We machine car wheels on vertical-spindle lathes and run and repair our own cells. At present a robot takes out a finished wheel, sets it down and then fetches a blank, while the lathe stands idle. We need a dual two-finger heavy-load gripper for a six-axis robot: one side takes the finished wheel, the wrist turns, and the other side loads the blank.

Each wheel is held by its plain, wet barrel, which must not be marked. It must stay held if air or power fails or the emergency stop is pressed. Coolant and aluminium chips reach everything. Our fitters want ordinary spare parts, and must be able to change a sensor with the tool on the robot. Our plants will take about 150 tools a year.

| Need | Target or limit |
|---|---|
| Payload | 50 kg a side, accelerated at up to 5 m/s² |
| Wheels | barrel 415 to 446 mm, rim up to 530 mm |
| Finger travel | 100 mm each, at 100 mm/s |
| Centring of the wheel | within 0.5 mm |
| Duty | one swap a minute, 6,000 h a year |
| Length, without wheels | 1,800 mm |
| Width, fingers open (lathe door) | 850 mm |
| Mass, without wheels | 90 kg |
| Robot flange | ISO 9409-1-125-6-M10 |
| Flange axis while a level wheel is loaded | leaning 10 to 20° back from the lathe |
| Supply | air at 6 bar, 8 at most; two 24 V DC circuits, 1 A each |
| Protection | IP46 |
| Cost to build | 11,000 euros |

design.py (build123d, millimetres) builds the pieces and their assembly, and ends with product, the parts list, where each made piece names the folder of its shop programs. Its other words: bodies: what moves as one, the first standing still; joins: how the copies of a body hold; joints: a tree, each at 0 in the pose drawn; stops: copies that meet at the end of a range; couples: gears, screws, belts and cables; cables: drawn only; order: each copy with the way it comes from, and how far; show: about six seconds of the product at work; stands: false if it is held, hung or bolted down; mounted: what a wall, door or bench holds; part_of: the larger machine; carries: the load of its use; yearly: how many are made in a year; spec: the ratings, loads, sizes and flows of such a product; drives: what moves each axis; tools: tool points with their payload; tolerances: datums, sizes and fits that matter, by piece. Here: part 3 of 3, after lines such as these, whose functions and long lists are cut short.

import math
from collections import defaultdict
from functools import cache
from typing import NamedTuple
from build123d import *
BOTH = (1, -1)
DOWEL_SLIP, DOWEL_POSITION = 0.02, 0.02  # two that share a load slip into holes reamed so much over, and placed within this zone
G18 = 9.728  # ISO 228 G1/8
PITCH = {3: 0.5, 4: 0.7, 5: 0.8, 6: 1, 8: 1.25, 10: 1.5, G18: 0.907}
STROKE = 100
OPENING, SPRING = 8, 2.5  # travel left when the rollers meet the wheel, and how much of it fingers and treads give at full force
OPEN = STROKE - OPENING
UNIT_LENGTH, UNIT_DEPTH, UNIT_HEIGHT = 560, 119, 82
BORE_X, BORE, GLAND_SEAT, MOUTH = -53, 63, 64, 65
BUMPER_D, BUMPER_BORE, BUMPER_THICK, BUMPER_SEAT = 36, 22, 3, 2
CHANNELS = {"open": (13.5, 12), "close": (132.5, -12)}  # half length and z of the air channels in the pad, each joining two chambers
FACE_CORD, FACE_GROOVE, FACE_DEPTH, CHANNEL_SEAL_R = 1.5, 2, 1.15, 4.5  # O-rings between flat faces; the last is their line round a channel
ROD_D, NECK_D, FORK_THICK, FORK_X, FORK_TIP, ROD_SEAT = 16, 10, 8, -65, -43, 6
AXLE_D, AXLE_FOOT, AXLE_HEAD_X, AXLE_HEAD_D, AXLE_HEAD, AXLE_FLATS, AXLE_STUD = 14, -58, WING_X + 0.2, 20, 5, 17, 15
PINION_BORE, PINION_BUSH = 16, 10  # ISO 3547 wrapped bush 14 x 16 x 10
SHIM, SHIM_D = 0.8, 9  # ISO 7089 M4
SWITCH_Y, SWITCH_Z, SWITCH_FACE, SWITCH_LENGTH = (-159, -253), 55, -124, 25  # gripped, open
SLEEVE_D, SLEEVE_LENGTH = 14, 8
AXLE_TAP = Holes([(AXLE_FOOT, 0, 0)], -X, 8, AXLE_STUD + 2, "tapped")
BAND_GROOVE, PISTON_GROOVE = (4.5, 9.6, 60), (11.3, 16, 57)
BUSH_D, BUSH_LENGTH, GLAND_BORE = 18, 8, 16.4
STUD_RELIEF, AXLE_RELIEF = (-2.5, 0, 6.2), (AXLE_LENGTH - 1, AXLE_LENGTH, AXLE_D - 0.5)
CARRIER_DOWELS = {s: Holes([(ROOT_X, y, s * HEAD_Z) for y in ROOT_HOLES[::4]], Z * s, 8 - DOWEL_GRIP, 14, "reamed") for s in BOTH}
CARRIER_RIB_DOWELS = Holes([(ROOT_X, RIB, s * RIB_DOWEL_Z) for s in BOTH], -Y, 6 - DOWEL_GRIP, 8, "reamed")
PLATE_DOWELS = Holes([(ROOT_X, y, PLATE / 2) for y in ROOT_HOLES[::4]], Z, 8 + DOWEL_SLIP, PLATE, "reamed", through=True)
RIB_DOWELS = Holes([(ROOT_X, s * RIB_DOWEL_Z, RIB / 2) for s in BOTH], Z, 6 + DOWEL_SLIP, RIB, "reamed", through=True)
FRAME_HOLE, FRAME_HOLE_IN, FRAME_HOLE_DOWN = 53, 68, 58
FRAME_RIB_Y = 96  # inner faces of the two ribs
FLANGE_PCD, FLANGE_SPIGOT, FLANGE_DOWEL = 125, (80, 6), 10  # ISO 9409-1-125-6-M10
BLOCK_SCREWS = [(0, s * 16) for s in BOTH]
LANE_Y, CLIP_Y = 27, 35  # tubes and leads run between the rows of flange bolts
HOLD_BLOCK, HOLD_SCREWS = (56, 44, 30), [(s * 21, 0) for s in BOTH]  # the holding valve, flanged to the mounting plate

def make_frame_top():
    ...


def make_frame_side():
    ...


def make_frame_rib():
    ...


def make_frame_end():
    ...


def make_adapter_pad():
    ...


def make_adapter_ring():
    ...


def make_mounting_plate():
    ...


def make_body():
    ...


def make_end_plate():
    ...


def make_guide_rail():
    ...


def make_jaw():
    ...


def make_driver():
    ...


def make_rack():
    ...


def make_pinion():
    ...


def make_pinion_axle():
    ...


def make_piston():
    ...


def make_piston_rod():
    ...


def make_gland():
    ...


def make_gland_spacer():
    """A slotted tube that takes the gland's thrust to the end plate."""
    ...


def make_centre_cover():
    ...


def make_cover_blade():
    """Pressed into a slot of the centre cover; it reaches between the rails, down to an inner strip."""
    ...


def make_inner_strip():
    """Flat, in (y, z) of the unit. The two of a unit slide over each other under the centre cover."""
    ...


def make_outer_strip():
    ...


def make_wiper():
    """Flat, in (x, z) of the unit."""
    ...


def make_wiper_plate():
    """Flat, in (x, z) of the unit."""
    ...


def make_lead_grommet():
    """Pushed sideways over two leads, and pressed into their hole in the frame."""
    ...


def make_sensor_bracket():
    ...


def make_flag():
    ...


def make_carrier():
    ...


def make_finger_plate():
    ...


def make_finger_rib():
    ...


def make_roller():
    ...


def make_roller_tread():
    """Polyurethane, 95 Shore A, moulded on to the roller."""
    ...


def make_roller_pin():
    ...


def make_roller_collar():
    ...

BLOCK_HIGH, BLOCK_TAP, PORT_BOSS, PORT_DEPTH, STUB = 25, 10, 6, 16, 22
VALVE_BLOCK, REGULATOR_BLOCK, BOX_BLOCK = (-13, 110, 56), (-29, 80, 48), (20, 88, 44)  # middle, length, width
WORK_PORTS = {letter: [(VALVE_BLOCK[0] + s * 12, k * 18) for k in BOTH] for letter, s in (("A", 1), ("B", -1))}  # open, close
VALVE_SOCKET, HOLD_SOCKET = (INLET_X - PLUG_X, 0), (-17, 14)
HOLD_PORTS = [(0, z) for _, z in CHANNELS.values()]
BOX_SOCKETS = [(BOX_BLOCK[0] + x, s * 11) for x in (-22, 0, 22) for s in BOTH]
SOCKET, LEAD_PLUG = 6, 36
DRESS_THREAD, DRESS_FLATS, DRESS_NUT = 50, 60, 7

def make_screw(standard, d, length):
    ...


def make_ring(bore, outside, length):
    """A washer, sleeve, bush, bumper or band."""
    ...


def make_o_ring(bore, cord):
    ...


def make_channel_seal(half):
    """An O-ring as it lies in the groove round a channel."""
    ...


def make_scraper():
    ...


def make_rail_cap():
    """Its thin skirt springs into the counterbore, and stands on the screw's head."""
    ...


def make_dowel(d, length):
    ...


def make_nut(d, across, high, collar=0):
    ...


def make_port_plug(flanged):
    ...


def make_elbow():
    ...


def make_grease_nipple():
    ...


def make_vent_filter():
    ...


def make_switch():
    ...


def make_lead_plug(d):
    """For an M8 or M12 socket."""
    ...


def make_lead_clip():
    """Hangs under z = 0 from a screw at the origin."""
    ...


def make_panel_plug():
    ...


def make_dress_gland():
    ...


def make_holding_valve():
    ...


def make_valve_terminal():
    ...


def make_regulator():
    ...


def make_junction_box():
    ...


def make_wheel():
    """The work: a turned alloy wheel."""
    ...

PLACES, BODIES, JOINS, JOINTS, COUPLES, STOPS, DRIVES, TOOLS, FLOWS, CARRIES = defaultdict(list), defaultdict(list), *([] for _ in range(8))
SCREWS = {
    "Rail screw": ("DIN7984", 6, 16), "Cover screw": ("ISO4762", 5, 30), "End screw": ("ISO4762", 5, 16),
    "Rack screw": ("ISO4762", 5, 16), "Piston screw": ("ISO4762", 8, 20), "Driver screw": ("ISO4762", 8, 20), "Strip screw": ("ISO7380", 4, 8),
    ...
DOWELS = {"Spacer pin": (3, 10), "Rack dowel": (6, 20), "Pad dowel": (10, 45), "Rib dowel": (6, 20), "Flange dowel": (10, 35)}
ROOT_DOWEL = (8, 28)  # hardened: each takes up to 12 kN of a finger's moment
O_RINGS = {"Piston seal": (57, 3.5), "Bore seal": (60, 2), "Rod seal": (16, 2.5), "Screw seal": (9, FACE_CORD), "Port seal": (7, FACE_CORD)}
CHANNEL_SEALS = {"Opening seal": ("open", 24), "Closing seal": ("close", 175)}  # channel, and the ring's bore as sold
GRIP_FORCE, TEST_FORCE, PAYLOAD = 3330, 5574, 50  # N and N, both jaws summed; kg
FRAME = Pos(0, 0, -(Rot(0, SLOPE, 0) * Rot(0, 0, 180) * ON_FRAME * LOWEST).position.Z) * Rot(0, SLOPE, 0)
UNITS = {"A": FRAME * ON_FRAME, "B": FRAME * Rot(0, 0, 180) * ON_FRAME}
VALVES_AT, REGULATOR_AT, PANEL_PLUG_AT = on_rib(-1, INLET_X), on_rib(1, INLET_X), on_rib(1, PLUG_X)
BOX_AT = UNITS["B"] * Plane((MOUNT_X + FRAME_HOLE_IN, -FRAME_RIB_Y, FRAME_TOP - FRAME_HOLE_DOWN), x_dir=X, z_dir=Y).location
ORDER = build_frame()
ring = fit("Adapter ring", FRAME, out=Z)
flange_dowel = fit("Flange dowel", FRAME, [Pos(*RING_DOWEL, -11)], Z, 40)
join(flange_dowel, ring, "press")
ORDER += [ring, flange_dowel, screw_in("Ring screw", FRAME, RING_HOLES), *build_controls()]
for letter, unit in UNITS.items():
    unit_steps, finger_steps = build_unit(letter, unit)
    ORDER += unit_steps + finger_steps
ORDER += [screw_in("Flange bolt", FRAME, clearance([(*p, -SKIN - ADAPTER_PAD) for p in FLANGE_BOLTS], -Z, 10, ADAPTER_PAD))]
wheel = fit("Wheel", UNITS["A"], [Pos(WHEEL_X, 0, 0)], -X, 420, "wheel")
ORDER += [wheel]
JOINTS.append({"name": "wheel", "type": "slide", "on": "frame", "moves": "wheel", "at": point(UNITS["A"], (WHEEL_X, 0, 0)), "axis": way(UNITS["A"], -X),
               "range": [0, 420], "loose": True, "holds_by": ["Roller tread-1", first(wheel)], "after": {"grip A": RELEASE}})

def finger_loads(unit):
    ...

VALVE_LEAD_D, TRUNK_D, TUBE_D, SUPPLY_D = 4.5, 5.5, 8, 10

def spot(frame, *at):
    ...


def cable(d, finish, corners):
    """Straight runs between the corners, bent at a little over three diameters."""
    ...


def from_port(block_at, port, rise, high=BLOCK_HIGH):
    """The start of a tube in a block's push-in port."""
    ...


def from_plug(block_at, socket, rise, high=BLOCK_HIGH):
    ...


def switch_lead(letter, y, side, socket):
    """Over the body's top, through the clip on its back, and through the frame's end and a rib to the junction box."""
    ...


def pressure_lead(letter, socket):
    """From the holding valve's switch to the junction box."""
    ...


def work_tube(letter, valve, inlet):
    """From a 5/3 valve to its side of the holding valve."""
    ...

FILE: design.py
# Air: 6 bar (8 at most) from the robot's hose, through the dress gland to the regulator's 10 mm inlet. One 10 mm tube feeds two 5/3 valves,
#   and each of these, by two 8 mm tubes, the holding valve on its unit. No tube lies between a holding valve and its cylinders.
# 24 V sensor rail, 60 mA, from the robot's I/O: M12 panel plug, eight-core trunk, junction box. Four proximity switches (gripped and open,
#   for each unit) and the two holding valves' pressure switches, 10 mA each, go by a three-core lead each to a socket and input of their own.
#   A wheel counts as held while the gripped switch is on and the closing chambers have over 5 bar.
# 24 V valve rail, 170 mA, from four outputs of the robot: the same panel plug, and a five-core lead to the valve terminal's own M12 socket.
# Both rails are protective low voltage, fused at 1 A in the robot's controller; the frame is bonded through the flange.
# The robot's emergency stop cuts the valve rail. The valves spring to their centre, which shuts off the supply and vents both tubes;
# the holding valves lose their pilot air and shut, so moving jaws stop and the trapped air holds a gripped wheel until it leaks away; the jaw locks against that are still to come.
# Their bleed buttons let the trapped air out before a unit is opened. The tool runs only inside the cell's guard.
BOX_END = BOX_BLOCK[0] + BOX_BLOCK[1] / 2
CABLES = [*(switch_lead(letter, y, side, socket) for letter, sockets in (("A", BOX_SOCKETS[4:]), ("B", BOX_SOCKETS[:2]))
            for y, side, socket in zip(SWITCH_Y, BOTH, sockets[::-1])),
          pressure_lead("A", BOX_SOCKETS[3]), pressure_lead("B", BOX_SOCKETS[2]),
          cable(VALVE_LEAD_D, "black rubber", [*(spot(PANEL_PLUG_AT, -3.2, 0, z) for z in (10, 85)), *from_plug(VALVES_AT, VALVE_SOCKET, 15)[::-1]]),
          cable(TRUNK_D, "black rubber", [*(spot(PANEL_PLUG_AT, 2.6, 0, z) for z in (10, FRAME_RIB_Y - LANE_Y)), spot(FRAME, 74, LANE_Y, -FRAME_HOLE_DOWN),
                                          *(spot(BOX_AT, BOX_END + out, 0, BLOCK_HIGH / 2) for out in (24, 0))]),
          cable(SUPPLY_D, "blue plastic", [from_port(at, (0, 0), 0)[0] for at in (REGULATOR_AT, VALVES_AT)]),
          *(work_tube(letter, valve, inlet) for letter in UNITS for valve, inlet in zip(WORK_PORTS[letter], HOLD_PORTS))]

OLIVE, BLACK = "#5c5c42 anodised aluminium", "#1f1f21 anodised aluminium"
POWDER = "#222224 paint"
MADE = {
    "Frame top": ("structural steel S355", POWDER), "Frame side": ("structural steel S355", POWDER), "Frame rib": ("structural steel S355", POWDER),
    "Frame end": ("structural steel S355", POWDER), "Adapter pad": ("structural steel S355", POWDER), "Adapter ring": ("steel C45", "blackened steel"),
    "Mounting plate": ("aluminium 6061-T6", BLACK), "Body": ("aluminium 6061-T6", OLIVE), "End plate": ("aluminium 6061-T6", OLIVE),
    "Guide rail": ("tool steel O1", "blackened steel"), "Jaw": ("alloy steel 42CrMo4", "blackened steel"), "Driver": ("alloy steel 42CrMo4", "blackened steel"),
    "Rack": ("alloy steel 42CrMo4", "blackened steel"), "Pinion": ("case-hardening steel 16MnCr5", "blackened steel"),
    "Pinion axle": ("case-hardening steel 16MnCr5", "steel"),
    "Piston rod": ("hardened shaft steel", "steel"),  # bought hard-chromed
    "Piston": ("aluminium 7075-T6", "aluminium"), "Gland": ("aluminium 6061-T6", "aluminium"),
    "Gland spacer": ("aluminium 6061-T6", "aluminium"), "Cover blade": ("rubber NBR", "black rubber"), "Centre cover": ("aluminium 6061-T6", BLACK),
    "Inner strip": ("stainless steel 304", "blackened steel"), "Outer strip": ("stainless steel 304", "blackened steel"), "Wiper": ("rubber NBR", "black rubber"),
    "Sensor bracket": ("stainless steel 304", "stainless steel"), "Flag": ("steel DC01", "zinc steel"), "Carrier": ("alloy steel 42CrMo4", "blackened steel"),
    "Finger plate": ("aluminium 7075-T6", BLACK), "Finger rib": ("aluminium 7075-T6", BLACK), "Roller": ("phosphor bronze", "bronze"),
    "Roller pin": ("alloy steel 42CrMo4", "chrome"), "Roller collar": ("steel C45", "blackened steel"),
    "Lead grommet": ("rubber NBR", "black rubber"), "Wiper plate": ("stainless steel 304", "blackened steel"), "Roller tread": ("TPU", "#e0955c plastic")}
BRIGHT_SCREWS = ("End screw", "Bracket screw", "Flag screw", "Mounting screw")


def thread(male, d, pitch, z0, z1, at=(0, 0)):
    return {"male": male, "d": d, "pitch": pitch, "from": [*at, z0], "to": [*at, z1]}


def sockets_of(places, high=BLOCK_HIGH, d=8):
    return [thread(True, d, 1, high, high + SOCKET, p) for p in places]


BLOCK_THREADS = [thread(False, 4, PITCH[4], 0, BLOCK_TAP, p) for p in BLOCK_SCREWS]
BOUGHT = {
    **{name: {"bought": f"{standard} M{d}x{length}", "finish": "zinc steel" if name in BRIGHT_SCREWS else "blackened steel"} for name, (standard, d, length) in SCREWS.items()},
    **{name: {"bought": f"ISO2338 {d}x{length}"} for name, (d, length) in DOWELS.items()},
    **{name: {"bought": f"ORING {bore}x{cord}", "material": "rubber NBR"} for name, (bore, cord) in O_RINGS.items()},
    "Pin washer": {"bought": "ISO7089 M10"}, "Pin nut": {"bought": "ISO7040 M10"}, "Strip shim": {"bought": "ISO7089 M4"},
    "Switch nut": {"bought": "ISO4035 M5x0.5"}, "Panel plug nut": {"bought": "ISO4035 M16x1.5"},
    "Root dowel": {"bought": "hardened dowel pin ISO 8734, 8 m6 x 28", "material": "bearing steel 100Cr6", "finish": "steel", "grams": 11},
    "Centring sleeve": {"bought": "centring sleeve 14 h6 x 8", "material": "steel", "finish": "steel", "grams": 4},
    "Wear band": {"bought": "split piston guide band 63 x 60 x 5, filled PTFE", "material": "PTFE", "finish": "brown plastic", "grams": 4, "flexible": True},
    "Rod bush": {"bought": "PTFE-lined wrapped bush 16 x 18 x 8", "material": "bronze", "finish": "bronze", "grams": 3},
    "Bumper": {"bought": "polyurethane end-cushion ring 36 x 22 x 3", "material": "TPU", "finish": "yellow rubber", "grams": 2},
    "Pinion bush": {"bought": "PTFE-lined steel-backed wrapped bush 14 x 16 x 10", "material": "bronze", "finish": "bronze", "grams": 3},
    "Rod scraper": {"bought": "press-in rod scraper 16 x 22 x 3/4, polyurethane lip in a steel case", "material": "TPU", "finish": "blue rubber", "grams": 3},
    "Rail cap": {"bought": "flush cap for an 11 mm counterbore of a guide rail", "material": "acetal (POM)", "finish": "black plastic", "grams": 0.2},
    **{name: {"bought": f"O-ring {bore} x {FACE_CORD}, laid in an oval groove", "material": "rubber NBR", "finish": "black rubber", "grams": round(bore / 140, 1)}
       for name, (_, bore) in CHANNEL_SEALS.items()},
    "Vent filter": {"bought": "sintered polyethylene vent filter 27 x 21 x 6", "material": "HDPE", "finish": "#1e1e0c plastic", "grams": 2},
    "Flanged plug": {"bought": "flanged blanking plug G1/8 with seal", "material": "brass", "finish": "chrome", "grams": 5,
                     "threads": [thread(True, G18, PITCH[G18], 0, -4.5)]},
    "Flush plug": {"bought": "socket pipe plug G1/8, sealant coated", "material": "steel", "finish": "blackened steel", "grams": 2,
                   "threads": [thread(True, G18, PITCH[G18], 0, -4.5)]},
    "Grease nipple": {"bought": "flush grease nipple DIN 3405 M6", "material": "steel", "finish": "zinc steel", "grams": 2, "threads": [thread(True, 6, 1, 0, -6)]},
    "Blast elbow": {"bought": "swivel push-in elbow M6 for 4 mm tube, 10 bar", "material": "brass", "finish": "chrome", "grams": 9,
                    "threads": [thread(True, 6, 1, 0, -5)]},
    "Proximity switch": {"bought": "inductive proximity switch M5, range 1.5 mm, PNP, 24 V 10 mA, IP66, with lead and moulded plug", "material": "stainless steel", "finish": "stainless steel", "grams": 3,
                         "threads": [thread(True, 5, 0.5, 0, SWITCH_LENGTH - 3)]},
    "Holding valve": {"bought": "flange-mounted double piloted check valve with exhaust throttles, bleed buttons and pressure switch 24 V 10 mA, 10 bar, IP66",
                      "material": "aluminium", "finish": "aluminium", "grams": 220, "threads": sockets_of([HOLD_SOCKET], HOLD_BLOCK[2])},
    "Valve terminal": {"bought": "valve terminal, two spring-centred 5/3 valves with exhausted centre, 24 V 1 W coils, M12 5-pin, 10 bar, IP66",
                       "material": "aluminium", "finish": "grey plastic", "grams": 380, "threads": sockets_of([VALVE_SOCKET], d=12) + BLOCK_THREADS},
    "Regulator": {"bought": "pressure regulator 0.5 to 8 bar, 10 mm push-in", "material": "aluminium", "finish": "grey plastic", "grams": 220, "threads": BLOCK_THREADS},
    "Junction box": {"bought": "six-way M8 3-pole junction box 24 V 2 A, IP66, with trunk lead", "material": "PBT-GF30", "finish": "black plastic", "grams": 130,
                     "threads": sockets_of(BOX_SOCKETS) + BLOCK_THREADS},
    "Lead plug": {"bought": "keyed M8 3-pole plug, moulded on its lead, IP66", "material": "PA6", "finish": "black plastic", "grams": 8, "threads": [thread(False, 8, 1, 0, SOCKET)]},
    "Valve plug": {"bought": "keyed M12 5-pole cable plug 30 V 4 A, IP66", "material": "PA6", "finish": "black plastic", "grams": 15, "threads": [thread(False, 12, 1, 0, SOCKET)]},
    "Dress gland": {"bought": "split cable gland M50 with strain-relief inserts for a 10 mm hose and an 8 mm cable", "material": "PA6", "finish": "black plastic", "grams": 55,
                    "threads": [thread(True, DRESS_THREAD, 1.5, 0, -14)]},
    "Dress gland nut": {"bought": "split locknut M50 x 1.5", "material": "PA6", "finish": "black plastic", "grams": 9, "threads": [thread(False, DRESS_THREAD, 1.5, 0, DRESS_NUT)]},
    "Lead clip": {"bought": "P-clip 5 mm, for an M4 screw", "material": "PA6", "finish": "black plastic", "grams": 1},
    "Panel plug": {"bought": "M12 17-pin panel plug 30 V 1.5 A, IP66, its two leads potted in", "material": "brass", "finish": "chrome", "grams": 22,
                   "threads": [thread(True, 16, 1.5, 0, -14)]},
    "Wheel": {"bought": "alloy wheel 530 x 224", "material": "aluminium", "finish": "polished aluminium", "prop": True, "grams": 20000}}
BOUGHT["Flange bolt"]["hosted"] = True
BOUGHT["Rail screw"] |= {"bought": "low-head socket screw DIN 7984 M6 x 16, class 10.9", "material": "steel", "grams": 5, "threads": [thread(True, 6, 1, 0, -SCREWS["Rail screw"][2])]}
PIECES = {name: {"folder": name.lower().replace(" ", "_"), "material": material, "finish": finish} for name, (material, finish) in MADE.items()} | BOUGHT
PIECES["Pinion axle"]["threads"] = [thread(True, AXLE_TAP.d, PITCH[AXLE_TAP.d], -AXLE_STUD, STUD_RELIEF[0])]
PIECES["Body"]["threads"] = [{"male": False, "d": AXLE_TAP.d, "pitch": PITCH[AXLE_TAP.d], "from": [AXLE_FOOT, 0, 0], "to": [AXLE_FOOT + AXLE_TAP.depth, 0, 0]}]


def close_places(*sets):
    """Reamed holes that are held to a close position; each pair is cut in one set-up."""
    return {"general": "ISO 2768-mK",
            "features": [{"at": list(Vector(at) - h.out * h.depth / 2), "size": "H7", "position": DOWEL_POSITION} for h in sets for at in h.at]}


# Both dowels of a finger's plate, and both of its rib, bear its moment, so they keep round holes: a slot's flat flank would dent
TOLERANCES = {"Carrier": close_places(*CARRIER_DOWELS.values(), CARRIER_RIB_DOWELS), "Finger plate": close_places(PLATE_DOWELS), "Finger rib": close_places(RIB_DOWELS)}


def screws(piece):
    return [place * make_screw(*SCREWS[piece]) for place in PLACES[piece]]


def copies(piece, shape):
    return [place * shape for place in PLACES[piece]]


if __name__ == "__main__":
    assembly = Compound(children=[
        *copies("Frame top", make_frame_top()),  # Frame top
        *copies("Frame side", make_frame_side()),  # Frame side
        *copies("Frame rib", make_frame_rib()),  # Frame rib
        *copies("Frame end", make_frame_end()),  # Frame end
        *copies("Adapter pad", make_adapter_pad()),  # Adapter pad
        *copies("Adapter ring", make_adapter_ring()),  # Adapter ring
        *copies("Mounting plate", make_mounting_plate()),  # Mounting plate
        *copies("Body", make_body()),  # Body
        *copies("End plate", make_end_plate()),  # End plate
        *copies("Guide rail", make_guide_rail()),  # Guide rail
        *copies("Jaw", make_jaw()),  # Jaw
        *copies("Driver", make_driver()),  # Driver
        *copies("Rack", make_rack()),  # Rack
        *copies("Pinion", make_pinion()),  # Pinion
        *copies("Pinion axle", make_pinion_axle()),  # Pinion axle
        *copies("Piston", make_piston()),  # Piston
        *copies("Piston rod", make_piston_rod()),  # Piston rod
        *copies("Gland", make_gland()),  # Gland
        *copies("Gland spacer", make_gland_spacer()),  # Gland spacer
        *copies("Centre cover", make_centre_cover()),  # Centre cover
        *copies("Cover blade", make_cover_blade()),  # Cover blade
        *copies("Inner strip", make_inner_strip()),  # Inner strip
        *copies("Outer strip", make_outer_strip()),  # Outer strip
        *copies("Wiper", make_wiper()),  # Wiper
        *copies("Wiper plate", make_wiper_plate()),  # Wiper plate
        *copies("Lead grommet", make_lead_grommet()),  # Lead grommet
        *copies("Sensor bracket", make_sensor_bracket()),  # Sensor bracket
        *copies("Flag", make_flag()),  # Flag
        *copies("Carrier", make_carrier()),  # Carrier
        *copies("Finger plate", make_finger_plate()),  # Finger plate
        *copies("Finger rib", make_finger_rib()),  # Finger rib
        *copies("Roller", make_roller()),  # Roller
        *copies("Roller tread", make_roller_tread()),  # Roller tread
        *copies("Roller pin", make_roller_pin()),  # Roller pin
        *copies("Roller collar", make_roller_collar()),  # Roller collar
        *copies("Piston seal", make_o_ring(*O_RINGS["Piston seal"])),  # Piston seal
        *copies("Bore seal", make_o_ring(*O_RINGS["Bore seal"])),  # Bore seal
        *copies("Rod seal", make_o_ring(*O_RINGS["Rod seal"])),  # Rod seal
        *copies("Screw seal", make_o_ring(*O_RINGS["Screw seal"])),  # Screw seal
        *copies("Port seal", make_o_ring(*O_RINGS["Port seal"])),  # Port seal
        *copies("Opening seal", make_channel_seal(CHANNELS["open"][0])),  # Opening seal
        *copies("Closing seal", make_channel_seal(CHANNELS["close"][0])),  # Closing seal
        *copies("Rod scraper", make_scraper()),  # Rod scraper
        *copies("Wear band", make_ring(BAND_GROOVE[2], BORE - 0.06, 5)),  # Wear band
        *copies("Rod bush", make_ring(ROD_D + 0.05, BUSH_D + 0.06, BUSH_LENGTH)),  # Rod bush
        *copies("Bumper", make_ring(BUMPER_BORE, BUMPER_D - 0.2, BUMPER_THICK)),  # Bumper
        *copies("Pinion bush", make_ring(AXLE_D + 0.02, PINION_BORE + 0.06, PINION_BUSH)),  # Pinion bush
        *copies("Rail cap", make_rail_cap()),  # Rail cap
        *copies("Centring sleeve", make_ring(10.5, SLEEVE_D - 0.01, SLEEVE_LENGTH)),  # Centring sleeve
        *copies("Vent filter", make_vent_filter()),  # Vent filter
        *copies("Flanged plug", make_port_plug(True)),  # Flanged plug
        *copies("Flush plug", make_port_plug(False)),  # Flush plug
        *copies("Grease nipple", make_grease_nipple()),  # Grease nipple
        *copies("Blast elbow", make_elbow()),  # Blast elbow
        *copies("Proximity switch", make_switch()),  # Proximity switch
        *copies("Holding valve", make_holding_valve()),  # Holding valve
        *copies("Valve terminal", make_valve_terminal()),  # Valve terminal
        *copies("Regulator", make_regulator()),  # Regulator
        *copies("Junction box", make_junction_box()),  # Junction box
        *copies("Lead plug", make_lead_plug(8)),  # Lead plug
        *copies("Valve plug", make_lead_plug(12)),  # Valve plug
        *copies("Dress gland", make_dress_gland()),  # Dress gland
        *copies("Dress gland nut", make_nut(DRESS_THREAD, DRESS_FLATS, DRESS_NUT)),  # Dress gland nut
        *copies("Lead clip", make_lead_clip()),  # Lead clip
        *copies("Panel plug", make_panel_plug()),  # Panel plug
        *copies("Panel plug nut", make_nut(16, 24, 8)),  # Panel plug nut
        *copies("Switch nut", make_nut(5, 8, 2.5)),  # Switch nut
        *copies("Pin nut", make_nut(10, 16, 8.4, 3)),  # Pin nut
        *copies("Pin washer", make_ring(10.5, 20, 2)),  # Pin washer
        *copies("Strip shim", make_ring(4.3, SHIM_D, SHIM)),  # Strip shim
        *copies("Spacer pin", make_dowel(*DOWELS["Spacer pin"])),  # Spacer pin
        *copies("Rack dowel", make_dowel(*DOWELS["Rack dowel"])),  # Rack dowel
        *copies("Pad dowel", make_dowel(*DOWELS["Pad dowel"])),  # Pad dowel
        *copies("Root dowel", make_dowel(*ROOT_DOWEL)),  # Root dowel
        *copies("Rib dowel", make_dowel(*DOWELS["Rib dowel"])),  # Rib dowel
        *copies("Flange dowel", make_dowel(*DOWELS["Flange dowel"])),  # Flange dowel
        *screws("Rail screw"),  # Rail screw
        *screws("Cover screw"),  # Cover screw
        *screws("End screw"),  # End screw
        *screws("Rack screw"),  # Rack screw
        *screws("Piston screw"),  # Piston screw
        *screws("Driver screw"),  # Driver screw
        *screws("Strip screw"),  # Strip screw
        *screws("Bracket screw"),  # Bracket screw
        *screws("Flag screw"),  # Flag screw
        *screws("Gallery plug"),  # Gallery plug
        *screws("Pad screw"),  # Pad screw
        *screws("Mounting screw"),  # Mounting screw
        *screws("Carrier screw"),  # Carrier screw
        *screws("Root screw"),  # Root screw
        *screws("Rib screw"),  # Rib screw
        *screws("Rib end screw"),  # Rib end screw
        *screws("Valve screw"),  # Valve screw
        *screws("Holding screw"),  # Holding screw
        *screws("Ring screw"),  # Ring screw
        *screws("Flange bolt"),  # Flange bolt
        *copies("Wheel", make_wheel()),  # Wheel
    ])

product = {
    "name": "Dual two-finger heavy-load gripper",
    "yearly": 150,
    "part_of": "six-axis industrial robot",
    "stands": False,
    "mounted": ["Adapter ring-1"],
    "pieces": PIECES,
    "bodies": dict(BODIES),
    "joins": JOINS,
    "joints": JOINTS,
    "couples": COUPLES,
    "stops": STOPS,
    "drives": DRIVES,
    "tools": TOOLS,
    "tolerances": TOLERANCES,
    "cables": CABLES,
    "order": ORDER,
    "show": [{"move": {"grip A": OPEN}, "seconds": 1}, {"move": {"wheel": 380, "grip B": OPEN}, "seconds": 1.2}, {"move": {"grip B": 0}, "seconds": 1},
             {"move": {"wheel": 0}, "seconds": 1.2}, {"move": {"grip A": 0}, "seconds": 1}, {"move": {"grip B": -OPENING}, "seconds": 0.6}],
    "carries": CARRIES,
    "spec": {
        "grams": 78000,
        "size": [None, UNIT_LENGTH, None],
        "volts": 24, "watts": 5.5,
        "ip": 46,
        "mates": [["Adapter ring-1", f"PCD {FLANGE_PCD}"]],
        "work": [{"drive": f"grip {letter}", "by": "fluid", "out": f"second jaw {letter}", "travel": STROKE, "newtons": GRIP_FORCE / 2, "rated": GRIP_FORCE}
                 for letter in UNITS],
        "loads": [*finger_loads(UNITS["A"]), {"in": "Body-1", "bar": 8}],
        "flows": FLOWS},
}
